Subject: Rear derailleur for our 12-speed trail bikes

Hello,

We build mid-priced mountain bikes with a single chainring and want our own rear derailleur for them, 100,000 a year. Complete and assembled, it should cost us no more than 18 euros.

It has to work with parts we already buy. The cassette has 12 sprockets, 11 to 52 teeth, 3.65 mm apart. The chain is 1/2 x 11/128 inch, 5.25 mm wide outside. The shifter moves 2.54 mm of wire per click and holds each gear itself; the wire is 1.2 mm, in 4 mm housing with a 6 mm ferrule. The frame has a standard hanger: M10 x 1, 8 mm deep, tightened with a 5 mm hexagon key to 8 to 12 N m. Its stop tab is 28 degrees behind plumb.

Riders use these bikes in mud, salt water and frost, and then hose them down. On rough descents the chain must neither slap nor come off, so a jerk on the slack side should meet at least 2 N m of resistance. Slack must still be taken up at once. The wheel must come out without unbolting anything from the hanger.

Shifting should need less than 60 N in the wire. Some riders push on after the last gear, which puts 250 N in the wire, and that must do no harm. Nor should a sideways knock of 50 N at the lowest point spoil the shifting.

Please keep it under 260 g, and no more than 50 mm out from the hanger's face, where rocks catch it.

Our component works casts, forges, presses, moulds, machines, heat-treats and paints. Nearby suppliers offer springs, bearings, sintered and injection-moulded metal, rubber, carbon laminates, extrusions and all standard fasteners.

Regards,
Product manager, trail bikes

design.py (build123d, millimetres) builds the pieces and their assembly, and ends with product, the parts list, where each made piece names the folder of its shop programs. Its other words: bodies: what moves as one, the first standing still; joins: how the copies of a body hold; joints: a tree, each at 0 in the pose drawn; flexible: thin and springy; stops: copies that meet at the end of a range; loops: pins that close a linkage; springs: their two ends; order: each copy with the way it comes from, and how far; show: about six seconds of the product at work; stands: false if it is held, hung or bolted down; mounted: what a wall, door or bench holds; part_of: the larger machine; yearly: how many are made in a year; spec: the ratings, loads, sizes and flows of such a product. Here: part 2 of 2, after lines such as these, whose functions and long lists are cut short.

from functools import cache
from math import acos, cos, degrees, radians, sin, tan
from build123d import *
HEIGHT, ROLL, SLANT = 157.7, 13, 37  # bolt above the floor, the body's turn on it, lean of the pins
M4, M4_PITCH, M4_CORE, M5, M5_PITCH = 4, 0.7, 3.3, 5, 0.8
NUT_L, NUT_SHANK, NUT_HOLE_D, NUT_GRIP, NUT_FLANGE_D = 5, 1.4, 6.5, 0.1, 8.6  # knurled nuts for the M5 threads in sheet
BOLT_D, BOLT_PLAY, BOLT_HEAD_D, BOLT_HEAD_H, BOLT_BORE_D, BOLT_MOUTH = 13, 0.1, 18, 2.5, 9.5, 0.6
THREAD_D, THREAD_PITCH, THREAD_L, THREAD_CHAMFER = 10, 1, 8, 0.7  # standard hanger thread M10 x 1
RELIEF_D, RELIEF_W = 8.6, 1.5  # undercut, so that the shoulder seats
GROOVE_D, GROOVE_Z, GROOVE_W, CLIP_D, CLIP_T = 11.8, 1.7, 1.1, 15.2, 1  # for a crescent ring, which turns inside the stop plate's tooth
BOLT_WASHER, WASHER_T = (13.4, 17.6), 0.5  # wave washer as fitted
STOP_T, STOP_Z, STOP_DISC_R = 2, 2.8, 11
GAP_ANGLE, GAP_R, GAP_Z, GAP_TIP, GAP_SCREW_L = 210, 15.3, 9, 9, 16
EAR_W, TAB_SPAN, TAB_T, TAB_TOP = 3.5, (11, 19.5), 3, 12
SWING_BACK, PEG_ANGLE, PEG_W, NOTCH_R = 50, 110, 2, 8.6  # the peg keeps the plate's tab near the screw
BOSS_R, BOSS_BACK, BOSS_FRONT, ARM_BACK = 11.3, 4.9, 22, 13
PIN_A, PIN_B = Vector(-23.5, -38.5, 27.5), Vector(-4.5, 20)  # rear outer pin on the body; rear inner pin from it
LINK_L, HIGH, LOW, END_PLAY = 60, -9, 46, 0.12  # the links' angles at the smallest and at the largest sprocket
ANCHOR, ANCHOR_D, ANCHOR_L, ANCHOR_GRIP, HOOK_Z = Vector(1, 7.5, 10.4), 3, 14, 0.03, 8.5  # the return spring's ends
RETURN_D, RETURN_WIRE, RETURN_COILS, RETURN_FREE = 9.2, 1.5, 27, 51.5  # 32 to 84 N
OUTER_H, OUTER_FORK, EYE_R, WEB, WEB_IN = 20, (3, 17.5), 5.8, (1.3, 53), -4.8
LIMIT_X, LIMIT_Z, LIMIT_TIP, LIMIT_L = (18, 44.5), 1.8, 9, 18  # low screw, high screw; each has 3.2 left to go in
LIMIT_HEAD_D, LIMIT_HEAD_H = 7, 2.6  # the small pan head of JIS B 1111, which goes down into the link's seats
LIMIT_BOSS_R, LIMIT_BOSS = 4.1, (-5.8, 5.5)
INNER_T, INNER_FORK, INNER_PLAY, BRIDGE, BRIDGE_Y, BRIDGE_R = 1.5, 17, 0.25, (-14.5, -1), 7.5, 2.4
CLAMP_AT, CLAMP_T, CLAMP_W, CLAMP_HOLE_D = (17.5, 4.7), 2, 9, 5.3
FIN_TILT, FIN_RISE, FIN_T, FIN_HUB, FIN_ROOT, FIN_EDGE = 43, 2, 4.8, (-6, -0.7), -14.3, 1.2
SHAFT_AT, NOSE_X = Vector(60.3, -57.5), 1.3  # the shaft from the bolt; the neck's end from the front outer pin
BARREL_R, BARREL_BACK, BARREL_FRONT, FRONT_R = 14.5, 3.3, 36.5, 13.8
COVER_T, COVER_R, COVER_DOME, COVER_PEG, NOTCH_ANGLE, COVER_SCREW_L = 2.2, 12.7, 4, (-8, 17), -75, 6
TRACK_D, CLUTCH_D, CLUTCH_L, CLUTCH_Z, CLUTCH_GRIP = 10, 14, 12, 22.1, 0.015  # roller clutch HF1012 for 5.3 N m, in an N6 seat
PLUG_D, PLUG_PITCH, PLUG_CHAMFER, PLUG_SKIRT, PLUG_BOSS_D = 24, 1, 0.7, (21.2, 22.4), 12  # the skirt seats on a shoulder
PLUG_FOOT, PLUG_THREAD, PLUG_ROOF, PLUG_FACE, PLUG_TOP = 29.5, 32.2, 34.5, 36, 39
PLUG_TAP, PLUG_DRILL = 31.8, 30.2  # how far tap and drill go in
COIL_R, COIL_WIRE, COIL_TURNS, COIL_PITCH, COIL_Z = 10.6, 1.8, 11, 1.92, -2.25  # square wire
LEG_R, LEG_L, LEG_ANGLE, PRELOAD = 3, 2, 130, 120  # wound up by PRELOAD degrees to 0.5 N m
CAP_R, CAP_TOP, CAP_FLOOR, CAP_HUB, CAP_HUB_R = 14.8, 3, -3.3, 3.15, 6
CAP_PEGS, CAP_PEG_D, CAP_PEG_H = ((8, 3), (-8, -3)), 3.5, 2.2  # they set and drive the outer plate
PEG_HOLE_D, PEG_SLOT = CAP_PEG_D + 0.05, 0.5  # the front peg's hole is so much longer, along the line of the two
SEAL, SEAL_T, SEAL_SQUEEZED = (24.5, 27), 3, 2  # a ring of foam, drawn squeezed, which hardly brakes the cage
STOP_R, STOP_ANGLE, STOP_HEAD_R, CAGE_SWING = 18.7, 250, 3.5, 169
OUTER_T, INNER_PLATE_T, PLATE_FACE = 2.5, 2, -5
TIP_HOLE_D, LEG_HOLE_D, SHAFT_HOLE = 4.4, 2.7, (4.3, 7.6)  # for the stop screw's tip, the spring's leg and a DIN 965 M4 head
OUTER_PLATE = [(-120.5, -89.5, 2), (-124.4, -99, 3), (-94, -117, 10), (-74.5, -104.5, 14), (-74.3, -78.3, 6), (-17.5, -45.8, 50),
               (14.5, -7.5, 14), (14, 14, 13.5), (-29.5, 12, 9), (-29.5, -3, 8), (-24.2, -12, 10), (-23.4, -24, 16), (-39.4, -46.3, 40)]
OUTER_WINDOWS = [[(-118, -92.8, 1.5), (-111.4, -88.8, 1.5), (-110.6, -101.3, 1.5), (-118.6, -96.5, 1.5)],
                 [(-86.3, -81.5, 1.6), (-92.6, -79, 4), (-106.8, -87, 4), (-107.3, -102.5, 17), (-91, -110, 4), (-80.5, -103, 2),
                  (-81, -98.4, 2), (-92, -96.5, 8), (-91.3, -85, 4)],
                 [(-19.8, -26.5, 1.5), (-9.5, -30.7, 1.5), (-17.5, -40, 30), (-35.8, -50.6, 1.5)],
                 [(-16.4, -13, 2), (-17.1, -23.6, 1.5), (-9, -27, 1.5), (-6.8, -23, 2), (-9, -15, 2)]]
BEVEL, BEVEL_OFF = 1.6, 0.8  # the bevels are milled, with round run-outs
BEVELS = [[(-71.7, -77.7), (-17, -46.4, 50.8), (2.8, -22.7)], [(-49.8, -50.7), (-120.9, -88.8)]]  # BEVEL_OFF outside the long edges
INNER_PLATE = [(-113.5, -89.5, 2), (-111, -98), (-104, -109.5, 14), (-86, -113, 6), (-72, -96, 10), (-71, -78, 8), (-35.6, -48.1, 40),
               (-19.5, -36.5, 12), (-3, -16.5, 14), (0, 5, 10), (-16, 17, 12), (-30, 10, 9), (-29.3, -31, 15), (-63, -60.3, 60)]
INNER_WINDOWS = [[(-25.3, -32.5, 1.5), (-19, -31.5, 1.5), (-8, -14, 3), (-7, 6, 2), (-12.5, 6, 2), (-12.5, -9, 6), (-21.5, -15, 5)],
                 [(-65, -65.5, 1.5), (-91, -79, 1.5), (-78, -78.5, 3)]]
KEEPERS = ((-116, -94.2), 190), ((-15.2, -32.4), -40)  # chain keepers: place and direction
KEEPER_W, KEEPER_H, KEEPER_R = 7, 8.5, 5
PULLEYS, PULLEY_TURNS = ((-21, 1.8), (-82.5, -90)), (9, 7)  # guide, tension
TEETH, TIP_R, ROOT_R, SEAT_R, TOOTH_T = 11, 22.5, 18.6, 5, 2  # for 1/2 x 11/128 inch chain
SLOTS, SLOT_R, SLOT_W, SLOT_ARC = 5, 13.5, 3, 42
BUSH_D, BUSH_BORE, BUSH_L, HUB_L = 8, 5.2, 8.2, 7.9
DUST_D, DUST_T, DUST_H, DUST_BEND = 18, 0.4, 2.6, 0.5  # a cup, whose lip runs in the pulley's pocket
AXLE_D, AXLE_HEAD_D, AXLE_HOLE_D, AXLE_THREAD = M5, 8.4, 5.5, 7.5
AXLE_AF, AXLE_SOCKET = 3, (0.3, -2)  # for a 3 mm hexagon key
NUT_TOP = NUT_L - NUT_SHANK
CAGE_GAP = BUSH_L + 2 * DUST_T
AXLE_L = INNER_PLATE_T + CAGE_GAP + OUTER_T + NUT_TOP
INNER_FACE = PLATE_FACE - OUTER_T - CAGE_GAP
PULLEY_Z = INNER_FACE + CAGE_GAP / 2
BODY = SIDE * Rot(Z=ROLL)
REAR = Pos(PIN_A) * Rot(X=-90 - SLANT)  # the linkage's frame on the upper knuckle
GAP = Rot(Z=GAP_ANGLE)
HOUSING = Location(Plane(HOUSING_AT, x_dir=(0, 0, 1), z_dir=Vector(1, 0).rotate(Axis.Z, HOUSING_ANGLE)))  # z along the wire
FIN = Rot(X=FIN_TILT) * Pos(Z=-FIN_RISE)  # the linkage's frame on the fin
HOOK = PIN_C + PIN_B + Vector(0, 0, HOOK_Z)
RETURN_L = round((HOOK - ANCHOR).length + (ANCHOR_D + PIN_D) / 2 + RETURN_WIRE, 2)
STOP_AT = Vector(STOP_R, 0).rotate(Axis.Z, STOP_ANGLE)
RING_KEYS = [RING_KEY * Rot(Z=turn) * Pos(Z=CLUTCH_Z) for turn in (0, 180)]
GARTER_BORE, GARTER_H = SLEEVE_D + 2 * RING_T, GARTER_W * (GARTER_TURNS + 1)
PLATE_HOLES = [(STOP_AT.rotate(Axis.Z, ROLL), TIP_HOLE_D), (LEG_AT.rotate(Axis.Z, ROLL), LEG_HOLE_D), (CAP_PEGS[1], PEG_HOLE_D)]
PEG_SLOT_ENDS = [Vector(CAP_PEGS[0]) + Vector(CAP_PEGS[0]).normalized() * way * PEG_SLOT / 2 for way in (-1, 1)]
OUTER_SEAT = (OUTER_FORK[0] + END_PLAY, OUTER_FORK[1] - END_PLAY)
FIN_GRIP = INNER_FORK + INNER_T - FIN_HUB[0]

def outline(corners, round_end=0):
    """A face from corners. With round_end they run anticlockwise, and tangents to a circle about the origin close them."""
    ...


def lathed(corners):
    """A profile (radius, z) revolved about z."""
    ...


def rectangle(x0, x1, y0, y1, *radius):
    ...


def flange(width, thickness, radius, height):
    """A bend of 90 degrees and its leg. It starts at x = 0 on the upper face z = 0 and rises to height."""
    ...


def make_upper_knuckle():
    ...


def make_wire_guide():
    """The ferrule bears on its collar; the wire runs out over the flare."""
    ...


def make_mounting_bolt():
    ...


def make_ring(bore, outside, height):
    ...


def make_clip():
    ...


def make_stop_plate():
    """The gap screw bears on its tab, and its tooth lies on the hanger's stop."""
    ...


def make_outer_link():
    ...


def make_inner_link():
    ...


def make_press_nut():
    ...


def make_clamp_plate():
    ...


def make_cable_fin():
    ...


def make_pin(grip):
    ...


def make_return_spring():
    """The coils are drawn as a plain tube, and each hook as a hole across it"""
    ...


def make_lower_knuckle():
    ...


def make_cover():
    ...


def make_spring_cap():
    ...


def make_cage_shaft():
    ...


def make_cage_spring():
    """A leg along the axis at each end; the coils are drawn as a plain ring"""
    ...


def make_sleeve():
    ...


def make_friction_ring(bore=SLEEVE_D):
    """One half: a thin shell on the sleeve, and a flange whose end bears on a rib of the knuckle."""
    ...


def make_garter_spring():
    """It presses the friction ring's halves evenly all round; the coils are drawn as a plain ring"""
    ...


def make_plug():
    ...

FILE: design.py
def bevel_path(corners):
    points = [corner[:2] for corner in corners]
    with BuildLine() as path:
        if len(points) > 2:
            FilletPolyline(points, radius=corners[1][2])
        else:
            Line(points)
    return path.wire()

def make_outer_plate():
    inside = PLATE_FACE - OUTER_T
    with BuildPart() as plate:
        with BuildSketch(Plane.XY.offset(inside)):
            add(outline(OUTER_PLATE))
            add([outline(window) for window in OUTER_WINDOWS], mode=Mode.SUBTRACT)
            SlotCenterPoint(CAP_PEGS[0], PEG_SLOT_ENDS[1], PEG_HOLE_D, mode=Mode.SUBTRACT)
        extrude(amount=OUTER_T)
        with Locations(PULLEYS[0]):
            Hole(NUT_HOLE_D / 2)
        for at, d in PLATE_HOLES:
            with Locations(at):
                Hole(d / 2)
        with Locations((*PULLEYS[1], PLATE_FACE)):
            CounterSinkHole(AXLE_HOLE_D / 2, AXLE_HEAD_D / 2, counter_sink_angle=90)
        with Locations(Plane((0, 0, inside), z_dir=(0, 0, -1))):
            CounterSinkHole(SHAFT_HOLE[0] / 2, SHAFT_HOLE[1] / 2, counter_sink_angle=90)
        for corners in BEVELS:
            with BuildSketch(Plane.XY.offset(PLATE_FACE)):
                SlotArc(bevel_path(corners), 2 * (BEVEL + BEVEL_OFF))
            extrude(amount=-BEVEL - 0.4, taper=45, mode=Mode.SUBTRACT)
    return plate.part


KEEPER_ROOTS = [Pos(at) * Rot(Z=angle) for at, angle in KEEPERS]


def inner_plate_plan():
    with BuildSketch() as plan:
        add(outline(INNER_PLATE))
        add([root * outline(rectangle(-8, 0, -KEEPER_W / 2, KEEPER_W / 2)) for root in KEEPER_ROOTS])
        add([outline(window) for window in INNER_WINDOWS], mode=Mode.SUBTRACT)
    return plan.face()


def make_inner_plate():
    with BuildPart() as plate:
        extrude(inner_plate_plan(), INNER_PLATE_T, dir=(0, 0, 1))
        add([Pos(Z=INNER_PLATE_T) * root * flange(KEEPER_W, INNER_PLATE_T, KEEPER_R, KEEPER_H) for root in KEEPER_ROOTS])
        with Locations(PULLEYS[1]):
            Hole(NUT_HOLE_D / 2)
        with Locations(Plane((*PULLEYS[0], 0), z_dir=(0, 0, -1))):
            CounterSinkHole(AXLE_HOLE_D / 2, AXLE_HEAD_D / 2, counter_sink_angle=90)
    return plate.part


def make_pulley():
    bore, hub, tooth = BUSH_D / 2 + 0.1, HUB_L / 2, TOOTH_T / 2
    half = [(bore, 0), (bore + 0.05, hub), (6.2, hub), (6.3, 1.2, 0.4), (9.2, 1.2, 0.4), (9.3, hub - 0.8), (11, hub - 0.8, 0.5),
            (11.3, 1.2), (15.6, 1.2), (15.8, 1.7), (17.2, 1.7), (17.8, tooth), (20, tooth), (TIP_R, tooth - 0.4)]
    with BuildPart() as pulley:
        add(lathed(half + [(r, -z, *radius) for r, z, *radius in half[:0:-1]]))
        with BuildSketch():
            with PolarLocations(ROOT_R + SEAT_R, TEETH, 180 / TEETH):
                Circle(SEAT_R)
            with PolarLocations(0, SLOTS):
                SlotArc(Edge.make_circle(SLOT_R, start_angle=0, end_angle=SLOT_ARC), SLOT_W)
        extrude(amount=hub, both=True, mode=Mode.SUBTRACT)
    return pulley.part


def make_dust_cap():
    r, bore = DUST_D / 2, BUSH_BORE / 2
    with BuildPart() as cap:
        add(lathed([(bore, 0), (r, 0, DUST_BEND + DUST_T), (r, DUST_H), (r - DUST_T, DUST_H), (r - DUST_T, DUST_T, DUST_BEND), (bore, DUST_T)]))
    return cap.part


def axle_profile():
    r, head = AXLE_D / 2 - 0.02, AXLE_HEAD_D / 2
    return [(0, AXLE_SOCKET[0]), (head, AXLE_SOCKET[0]), (head, 0), (r, r - head), (r, AXLE_THREAD - AXLE_L),
            (AXLE_D / 2, AXLE_THREAD - AXLE_L), (AXLE_D / 2, 0.5 - AXLE_L), (AXLE_D / 2 - 0.5, -AXLE_L), (0, -AXLE_L)]

def make_pulley_bolt():
    with BuildPart() as bolt:
        add(lathed(axle_profile()))
        with BuildSketch(Plane.XY.offset(AXLE_SOCKET[0])):
            RegularPolygon(AXLE_AF / 2, 6, major_radius=False)
        extrude(amount=AXLE_SOCKET[1] - AXLE_SOCKET[0], mode=Mode.SUBTRACT)
    return bolt.part


def make_screw(d, length, head, key=None):
    """A bought screw: the head's profile, and its key's size and depth or else a cross recess."""
    top = max(z for _, z, *_ in head)
    with BuildPart() as screw:
        add(lathed([(0, top), *head, (d / 2, d / 8 - length), (d * 3 / 8, -length), (0, -length)]))
        with BuildSketch(Plane.XY.offset(top)):
            if key:
                RegularPolygon(key[0] / 2, 6, major_radius=False)
            else:
                Rectangle(d * 1.1, 1)
                Rectangle(1, d * 1.1)
        extrude(amount=-key[1] if key else -2, mode=Mode.SUBTRACT)
    return screw.part


def make_cap_screw(d, length):
    r = {M4: STOP_HEAD_R, M5: 4.25}[d]
    return make_screw(d, length, [(r - d / 12, d), (r, d * 0.9), (r, 0), (d / 2, 0)], (d - 1, d * 0.55))


AT_A = BODY * REAR
OUTER, INNER = AT_A * Rot(Z=HIGH), AT_A * Pos(PIN_B) * Rot(Z=HIGH)
KNUCKLE = BODY * Pos(SHAFT_AT)
CAGE = KNUCKLE * Rot(Z=-ROLL)
GAP_SCREW = BODY * GAP * Pos(GAP_R, GAP_TIP - GAP_SCREW_L, GAP_Z) * Rot(X=90)
LIMIT_SCREWS = [OUTER * Pos(x, LIMIT_TIP - LIMIT_L, LIMIT_Z) * Rot(X=90) for x in LIMIT_X]
NUTS = [INNER * Pos(CLAMP_AT), CAGE * Pos(*PULLEYS[0], PLATE_FACE), CAGE * Pos(*PULLEYS[1], INNER_FACE - INNER_PLATE_T) * Rot(X=180)]
PULL = (HOOK - ANCHOR).normalized()
RETURN = AT_A * Location(Plane(ANCHOR - PULL * (ANCHOR_D + RETURN_WIRE) / 2, x_dir=Vector(0, 0, 1).cross(PULL), z_dir=PULL))

if __name__ == "__main__":
    short_pin, pulley, pulley_bolt = make_pin(OUTER_H), make_pulley(), make_pulley_bolt()
    bush, dust_cap = make_ring(BUSH_BORE, BUSH_D, BUSH_L), make_dust_cap()
    limit_screw = make_screw(M4, LIMIT_L, [(LIMIT_HEAD_D / 2, LIMIT_HEAD_H, 1.4), (LIMIT_HEAD_D / 2, 0), (2, 0)])
    button_screw = make_screw(M4, COVER_SCREW_L, [(1.6, 2.2), (3, 1.6, 3), (3.8, 0.33), (3.8, 0), (2, 0)], (2.5, 1.3))
    assembly = Compound(children=[
        BODY * make_mounting_bolt(),  # Mounting bolt-1
        BODY * Pos(Z=BOSS_FRONT - BOLT_HEAD_H - WASHER_T) * make_ring(*BOLT_WASHER, WASHER_T),  # Wave washer-1
        BODY * make_upper_knuckle(),  # Upper knuckle-1
        BODY * HOUSING * make_wire_guide(),  # Wire guide-1
        BODY * Pos(Z=STOP_Z) * make_stop_plate(),  # Stop plate-1
        BODY * Pos(Z=GROOVE_Z) * Rot(Z=GAP_ANGLE) * make_clip(),  # Clip-1
        GAP_SCREW * make_cap_screw(M4, GAP_SCREW_L),  # Gap screw-1
        OUTER * make_outer_link(),  # Outer link-1
        *[place * limit_screw for place in LIMIT_SCREWS],  # Limit screw
        INNER * make_inner_link(),  # Inner link-1
        INNER * FIN.inverse() * make_cable_fin(),  # Cable fin-1
        INNER * Pos(*CLAMP_AT, -INNER_T - CLAMP_T) * Rot(Z=-90) * make_clamp_plate(),  # Clamp plate-1
        INNER * Pos(*CLAMP_AT, -INNER_T - CLAMP_T) * Rot(X=180) * make_cap_screw(M5, 8),  # Clamp screw-1
        *[place * make_press_nut() for place in NUTS],  # Press nut
        *[place * short_pin for place in (OUTER, OUTER * Pos(LINK_L, 0), INNER * Pos(LINK_L, 0, -INNER_T))],  # Pivot pin
        INNER * Pos(Z=FIN_HUB[0]) * make_pin(FIN_GRIP),  # Fin pin-1
        AT_A * Pos(ANCHOR.X, ANCHOR.Y, OUTER_SEAT[0] + 0.15) * Solid.make_cylinder(ANCHOR_D / 2, ANCHOR_L),  # Anchor pin-1
        RETURN * make_return_spring(),  # Return spring-1
        KNUCKLE * make_lower_knuckle(),  # Lower knuckle-1
        KNUCKLE * make_cover(),  # Cover-1
        KNUCKLE * Pos(Z=BARREL_FRONT + COVER_DOME) * button_screw,  # Cover screw-1
        KNUCKLE * make_plug(),  # Chamber plug-1
        *[KNUCKLE * place * Rot(Z=90) * make_friction_ring() for place in RING_KEYS],  # Friction ring
        KNUCKLE * Pos(Z=CLUTCH_Z + CLUTCH_L - GARTER_H) * make_garter_spring(),  # Garter spring-1
        KNUCKLE * Pos(Z=CLUTCH_Z) * make_sleeve(),  # Clutch sleeve-1
        KNUCKLE * Pos(Z=CLUTCH_Z) * make_ring(TRACK_D, CLUTCH_D, CLUTCH_L),  # Roller clutch-1
        KNUCKLE * make_cage_shaft(),  # Cage shaft-1
        KNUCKLE * Rot(Z=LEG_ANGLE) * make_cage_spring(),  # Cage spring-1
        KNUCKLE * Pos(Z=BARREL_BACK - SEAL_SQUEEZED) * make_ring(*SEAL, SEAL_SQUEEZED),  # Dust seal-1
        KNUCKLE * make_spring_cap(),  # Spring cap-1
        KNUCKLE * Pos(STOP_AT) * Pos(Z=CAP_TOP) * make_cap_screw(M4, 10),  # Stop screw-1
        CAGE * make_outer_plate(),  # Outer plate-1
        CAGE * Pos(Z=PLATE_FACE - OUTER_T) * Rot(X=180) * make_screw(M4, 10, [(3.75, -0.05), (2, -1.8)]),  # Shaft screw-1
        CAGE * Pos(Z=INNER_FACE - INNER_PLATE_T) * make_inner_plate(),  # Inner plate-1
        *[CAGE * Pos(*at, PULLEY_Z) * Rot(Z=turn) * pulley for at, turn in zip(PULLEYS, PULLEY_TURNS)],  # Pulley
        *[CAGE * Pos(*at, INNER_FACE + DUST_T) * bush for at in PULLEYS],  # Bush
        *[CAGE * Pos(*at, PULLEY_Z) * Rot(X=turn) * Pos(Z=-CAGE_GAP / 2) * dust_cap for at in PULLEYS for turn in (0, 180)],  # Dust cap
        CAGE * Pos(*PULLEYS[0], INNER_FACE - INNER_PLATE_T) * Rot(X=180) * pulley_bolt,  # Pulley bolt-1
        CAGE * Pos(*PULLEYS[1], PLATE_FACE) * pulley_bolt,  # Pulley bolt-2
    ])

GLOSS, MATT = "#17171a paint", "#222224 paint"
BLACK_ZINC = "blackened steel"  # zinc with a black passivation


def made(name, material, finish, **more):
    return {name: {"folder": name.lower().replace(" ", "_"), "material": material, "finish": finish, **more}}


def point(place, *at):
    return list((place * Pos(*at)).position)


def way(place, *direction):
    return list((place * Pos(*direction)).position - place.position)


def put(copies, source=None, travel=30):
    return {"put": copies.split(", "), **({"from": source, "travel": travel} if source else {})}


def hinge(name, on, moves, place, axis, **more):
    return {"name": name, "type": "hinge", "on": on, "moves": moves, "at": point(place, 0, 0, 0), "axis": axis, **more}


def adjuster(name, on, place, length, inward, after):
    """An M4 screw that is set by hand; it goes in until its head seats."""
    turn = [360 * travel / M4_PITCH for travel in (inward - length, inward)]
    return {**hinge(name, on, name, place, way(place, 0, 0, -1)), "type": "screw", "pitch": M4_PITCH, "range": turn, "comes_out": True, "after": after}


def thread(male, d, pitch, z0, z1, at=(0, 0)):
    return {"male": male, "d": d, "pitch": pitch, "from": [*at, z0], "to": [*at, z1]}


OUTBOARD, INBOARD, ABOVE, BELOW, AHEAD = [0, -1, 0], [0, 1, 0], way(AT_A, 0, 0, 1), way(AT_A, 0, 0, -1), way(AT_A, 1, 0, 0)
SWING = LOW - HIGH
LEGS = KNUCKLE * Rot(Z=LEG_ANGLE)

product = {
    "name": "Rear derailleur, 12-speed, long cage",
    "yearly": 100000,
    "pieces": {
        **made("Mounting bolt", "aluminium 7075-T6", "aluminium", threads=[thread(True, THREAD_D, THREAD_PITCH, -THREAD_L, -RELIEF_W)]),
        **made("Upper knuckle", "aluminium A380", GLOSS),
        **made("Wire guide", "acetal (POM)", "#1c1c1e plastic"),
        **made("Stop plate", "alloy steel 42CrMo4", GLOSS),
        **made("Outer link", "aluminium A380", GLOSS),
        **made("Inner link", "structural steel S355", MATT),
        **made("Cable fin", "PA6-GF30", "#2a2a2c plastic"),
        **made("Clamp plate", "steel DC01", BLACK_ZINC),
        **made("Press nut", "cold-heading steel C10C", BLACK_ZINC, threads=[thread(False, M5, M5_PITCH, -NUT_SHANK, NUT_TOP)]),
        **made("Pivot pin", "cold-heading steel C10C", BLACK_ZINC, set=True),
        **made("Fin pin", "cold-heading steel C10C", BLACK_ZINC, set=True),
        **made("Return spring", "spring steel", BLACK_ZINC),
        **made("Lower knuckle", "PA6-GF30", "#17171a plastic", threads=[thread(False, PLUG_D, PLUG_PITCH, PLUG_TAP, BARREL_FRONT)]),
        **made("Cover", "ASA", "#17171a plastic"),
        **made("Chamber plug", "aluminium 6061-T6", "aluminium", threads=[thread(True, PLUG_D, PLUG_PITCH, PLUG_THREAD, PLUG_FACE)]),
        **made("Friction ring", "alloy steel 42CrMo4", "blackened steel"),
        **made("Garter spring", "spring steel", "blackened steel"),
        **made("Clutch sleeve", "steel C45", "steel"),
        **made("Cage shaft", "case-hardening steel 16MnCr5", "steel"),
        **made("Cage spring", "spring steel", "steel"),
        **made("Spring cap", "aluminium A380", GLOSS),
        **made("Outer plate", "aluminium 7075-T6", MATT),
        **made("Inner plate", "aluminium 6061-T6", MATT),
        **made("Pulley", "acetal (POM)", "#1c1c1e plastic"),
        **made("Bush", "cold-heading steel C10C", "zinc steel"),
        **made("Dust cap", "steel DC01", BLACK_ZINC),
        **made("Pulley bolt", "stainless steel 304", "stainless steel", threads=[thread(True, AXLE_D, M5_PITCH, -AXLE_L, AXLE_THREAD - AXLE_L)]),
        "Wave washer": {"bought": "wave washer {} x {} x 0.25, 1.2 high when free".format(*BOLT_WASHER), "material": "spring steel", "finish": "steel",
                        "flexible": True},
        "Clip": {"bought": f"crescent retaining ring for a {BOLT_D} mm shaft", "material": "spring steel", "finish": "zinc steel", "flexible": True},
        "Gap screw": {"bought": f"socket cap screw M4x{GAP_SCREW_L} with nylon locking patch", "material": "steel", "finish": BLACK_ZINC,
                      "threads": [thread(True, M4, M4_PITCH, 0, -GAP_SCREW_L)]},
        "Limit screw": {"bought": f"pan head screw JIS B 1111 annex M4x{LIMIT_L}, head {LIMIT_HEAD_D} x {LIMIT_HEAD_H}, with nylon locking patch",
                        "material": "steel", "finish": BLACK_ZINC, "threads": [thread(True, M4, M4_PITCH, 0, -LIMIT_L)]},
        "Clamp screw": {"bought": "ISO4762 M5x8", "finish": BLACK_ZINC},
        "Anchor pin": {"bought": f"ISO2338 {ANCHOR_D}x{ANCHOR_L}", "finish": "stainless steel"},
        "Cover screw": {"bought": f"ISO7380 M4x{COVER_SCREW_L} with nylon locking patch", "material": "stainless steel", "finish": "stainless steel",
                        "threads": [thread(True, M4, M4_PITCH, 0, -COVER_SCREW_L)]},
        "Stop screw": {"bought": "ISO4762 M4x10", "finish": "stainless steel"},
        "Shaft screw": {"bought": "countersunk screw DIN 965 M4x10, class 8.8", "material": "steel", "finish": "zinc steel",
                        "threads": [thread(True, M4, M4_PITCH, -2, -10)]},
        "Roller clutch": {"bought": "drawn cup roller clutch HF1012", "material": "steel", "finish": "steel", "grams": 4},
        "Dust seal": {"bought": "NBR sponge rubber ring {} x {} x {}".format(*SEAL, SEAL_T), "material": "foam", "finish": "black rubber"},
    },
    "bodies": {
        # Stop plate, washer and clip ride loose on the bolt; the chain's pull keeps the plate's tooth on the hanger
        "hanger": ["Mounting bolt-1", "Wave washer-1", "Stop plate-1", "Clip-1"],
        "upper knuckle": ["Upper knuckle-1", "Anchor pin-1", "Wire guide-1"],
        "gap screw": ["Gap screw-1"],
        "low screw": ["Limit screw-1"],
        "high screw": ["Limit screw-2"],
        "outer link": ["Outer link-1", "Pivot pin-1", "Pivot pin-2", "Return spring-1"],
        # The clamp is drawn shut; in use it stands 0.4 open on the shifter's wire, which belongs to the bicycle
        "inner link": ["Inner link-1", "Cable fin-1", "Fin pin-1", "Pivot pin-3", "Clamp plate-1", "Clamp screw-1", "Press nut-1"],
        "lower knuckle": ["Lower knuckle-1", "Cover-1", "Cover screw-1", "Chamber plug-1", "Friction ring-1", "Friction ring-2", "Garter spring-1",
                          "Dust seal-1", "Cage spring-1"],
        "clutch": ["Clutch sleeve-1", "Roller clutch-1"],
        "cage": ["Cage shaft-1", "Spring cap-1", "Stop screw-1", "Shaft screw-1", "Outer plate-1", "Inner plate-1", "Bush-1", "Bush-2",
                 "Dust cap-1", "Dust cap-2", "Dust cap-3", "Dust cap-4", "Pulley bolt-1", "Pulley bolt-2", "Press nut-2", "Press nut-3"],
        "guide pulley": ["Pulley-1"],
        "tension pulley": ["Pulley-2"],
    },
    # The chamber plug is locked by a dab of epoxy on its thread, and the cover screw goes in dry, on its nylon patch
    # The shaft screw, the stop screw and the pulley bolts, all threaded in metal, take a mild threadlocker
    "joins": [["Anchor pin-1", "Upper knuckle-1", "press"], ["Roller clutch-1", "Clutch sleeve-1", "press"], ["Pivot pin-1", "Outer link-1", "stake"],
              ["Pivot pin-2", "Outer link-1", "stake"], ["Pivot pin-3", "Inner link-1", "stake"], ["Fin pin-1", "Inner link-1", "stake"],
              ["Press nut-1", "Inner link-1", "press"], ["Press nut-2", "Outer plate-1", "press"], ["Press nut-3", "Inner plate-1", "press"],
              ["Wire guide-1", "Upper knuckle-1", "press"], ["Spring cap-1", "Cage shaft-1", "press"]],
    "joints": [
        hinge("swing back", "hanger", "upper knuckle", BODY, INBOARD, range=[0, SWING_BACK], holds_by="load"),
        # The shifter's wire holds each gear; with the limit screws backed out the links go 4 degrees further each way
        hinge("shift", "upper knuckle", "inner link", INNER, ABOVE, range=[0, SWING]),
        hinge("outer pivot", "upper knuckle", "outer link", OUTER, ABOVE, range=[0, SWING]),
        hinge("front pivot", "inner link", "lower knuckle", INNER * Pos(LINK_L, 0), BELOW, range=[0, SWING]),
        adjuster("gap screw", "upper knuckle", GAP_SCREW, GAP_SCREW_L, GAP_SCREW_L - GAP_TIP - EAR_W, {"swing back": SWING_BACK / 2}),
        *[adjuster(name, "outer link", place, LIMIT_L, LIMIT_L - LIMIT_TIP + LIMIT_BOSS[0], {"shift": SWING / 2})
          for name, place in zip(("low screw", "high screw"), LIMIT_SCREWS)],
        hinge("cage", "lower knuckle", "cage", KNUCKLE, OUTBOARD, range=[0, CAGE_SWING]),
        # The rollers take the sleeve along when the cage swings forward, and run free when it swings back
        hinge("clutch", "lower knuckle", "clutch", KNUCKLE, OUTBOARD, holds_by=["Friction ring-1", "Clutch sleeve-1"]),
        hinge("guide pulley", "cage", "guide pulley", CAGE * Pos(PULLEYS[0]), OUTBOARD),
        hinge("tension pulley", "cage", "tension pulley", CAGE * Pos(PULLEYS[1]), INBOARD),
    ],
    "loops": [{"between": ["outer link", "lower knuckle"], "at": point(OUTER, LINK_L, 0, 0), "axis": ABOVE}],
    "stops": [
        {"joint": "swing back", "at": 0, "between": ["Gap screw-1", "Stop plate-1"]},
        # Beyond this the peg takes the stop plate along, and its tooth lifts off the hanger
        {"joint": "swing back", "at": SWING_BACK, "between": ["Upper knuckle-1", "Stop plate-1"]},
        {"joint": "shift", "at": 0, "between": ["Limit screw-2", "Lower knuckle-1"]},
        {"joint": "shift", "at": SWING, "between": ["Limit screw-1", "Upper knuckle-1"]},
        *[{"joint": "cage", "at": end, "between": ["Stop screw-1", "Lower knuckle-1"]} for end in (0, CAGE_SWING)],
    ],
    "springs": [
        {"copy": "Return spring-1", "from": ["upper knuckle", point(RETURN, 0, 0, 0)], "to": ["inner link", point(RETURN, 0, 0, RETURN_L)]},
        {"copy": "Cage spring-1", "from": ["cage", point(LEGS, COIL_R, LEG_R, COIL_Z - LEG_R - LEG_L)],
         "to": ["lower knuckle", point(LEGS, COIL_R, -LEG_R, COIL_Z + COIL_PITCH * COIL_TURNS + LEG_R + LEG_L)]},
    ],
    "order": [
        put("Upper knuckle-1"),
        put("Wire guide-1", way(BODY * HOUSING, 0, 0, -1), 15),
        put("Return spring-1", way(RETURN, 0, 0, 1)),
        put("Anchor pin-1", ABOVE, 15),
        put("Outer link-1", way(OUTER, 1, 0, 0)),
        put("Pivot pin-1", BELOW),
        {"group": "inner link", "steps": [put("Inner link-1"), put("Press nut-1", ABOVE, 3), put("Cable fin-1", way(INNER, -1, 0, 0), 15)]},
        put("@inner link", way(AT_A, 0, 1, 0)),
        put("Fin pin-1", BELOW),
        put("Lower knuckle-1", AHEAD),
        put("Pivot pin-2, Pivot pin-3", BELOW),  # the second through the hook of the stretched return spring
        put("Cage shaft-1", OUTBOARD, 45),
        put("Cage spring-1, Dust seal-1", INBOARD),
        put("Spring cap-1", INBOARD, 12),
        {"group": "outer plate", "steps": [put("Outer plate-1"), put("Press nut-2", OUTBOARD, 5)]},
        put("@outer plate", INBOARD, 10),
        put("Shaft screw-1", INBOARD, 12),
        put("Stop screw-1", OUTBOARD, 40),  # the cage is first wound up by PRELOAD
        {"group": "clutch", "steps": [put("Clutch sleeve-1"), put("Roller clutch-1", OUTBOARD, 15), put("Friction ring-1, Friction ring-2", OUTBOARD, 15),
                                      put("Garter spring-1", OUTBOARD, 15)]},  # the spring is pushed off a tapered mandrel
        put("@clutch", OUTBOARD, 20),
        *[put(copy, OUTBOARD, 20) for copy in ("Chamber plug-1", "Cover-1", "Cover screw-1")],
        {"group": "inner plate", "steps": [put("Inner plate-1"), put("Press nut-3", INBOARD, 5)]},
        *[put(copies, INBOARD, 20)
          for copies in ("Dust cap-2, Dust cap-4", "Bush-1, Bush-2", "Pulley-1, Pulley-2", "Dust cap-1, Dust cap-3", "@inner plate", "Pulley bolt-1")],
        put("Pulley bolt-2", OUTBOARD, 20),
        put("Wave washer-1", OUTBOARD, 10),
        put("Mounting bolt-1", OUTBOARD, 35),
        put("Stop plate-1", INBOARD, 22),
        put("Clip-1", way(BODY * GAP, -1, 0, 0), 18),
        put("Gap screw-1", way(GAP_SCREW, 0, 0, 1), 20),
        put("Limit screw-1, Limit screw-2", way(OUTER, 0, -1, 0), 20),
        put("Clamp plate-1", BELOW, 10),
        put("Clamp screw-1", BELOW, 10),
    ],
    "show": [
        {"move": {"cage": 30, "clutch": 30, "guide pulley": 180, "tension pulley": 180}, "seconds": 1},
        {"move": {"shift": SWING, "cage": 140, "clutch": 140, "guide pulley": 720, "tension pulley": 720}, "seconds": 2.5},
        {"move": {"shift": 0, "cage": 30, "guide pulley": 1260, "tension pulley": 1260}, "seconds": 2.5},
    ],
    "stands": False,
    "mounted": ["Mounting bolt-1", "Stop plate-1"],
    "part_of": "bicycle",
    "spec": {"grams": 302, "mates": [["Mounting bolt-1", "M10x1"]],
             "loads": [{"joint": "shift", "newton_metres": 7.5},  # 250 N in the wire, from a thumb's full force on the shifter
                       {"joint": "cage", "newton_metres": 4.7},  # spring and clutch
                       {"on": "Outer plate-1", "newtons": 50, "way": INBOARD, "at": point(CAGE, *PULLEYS[1], PLATE_FACE)}]},  # a knock
}
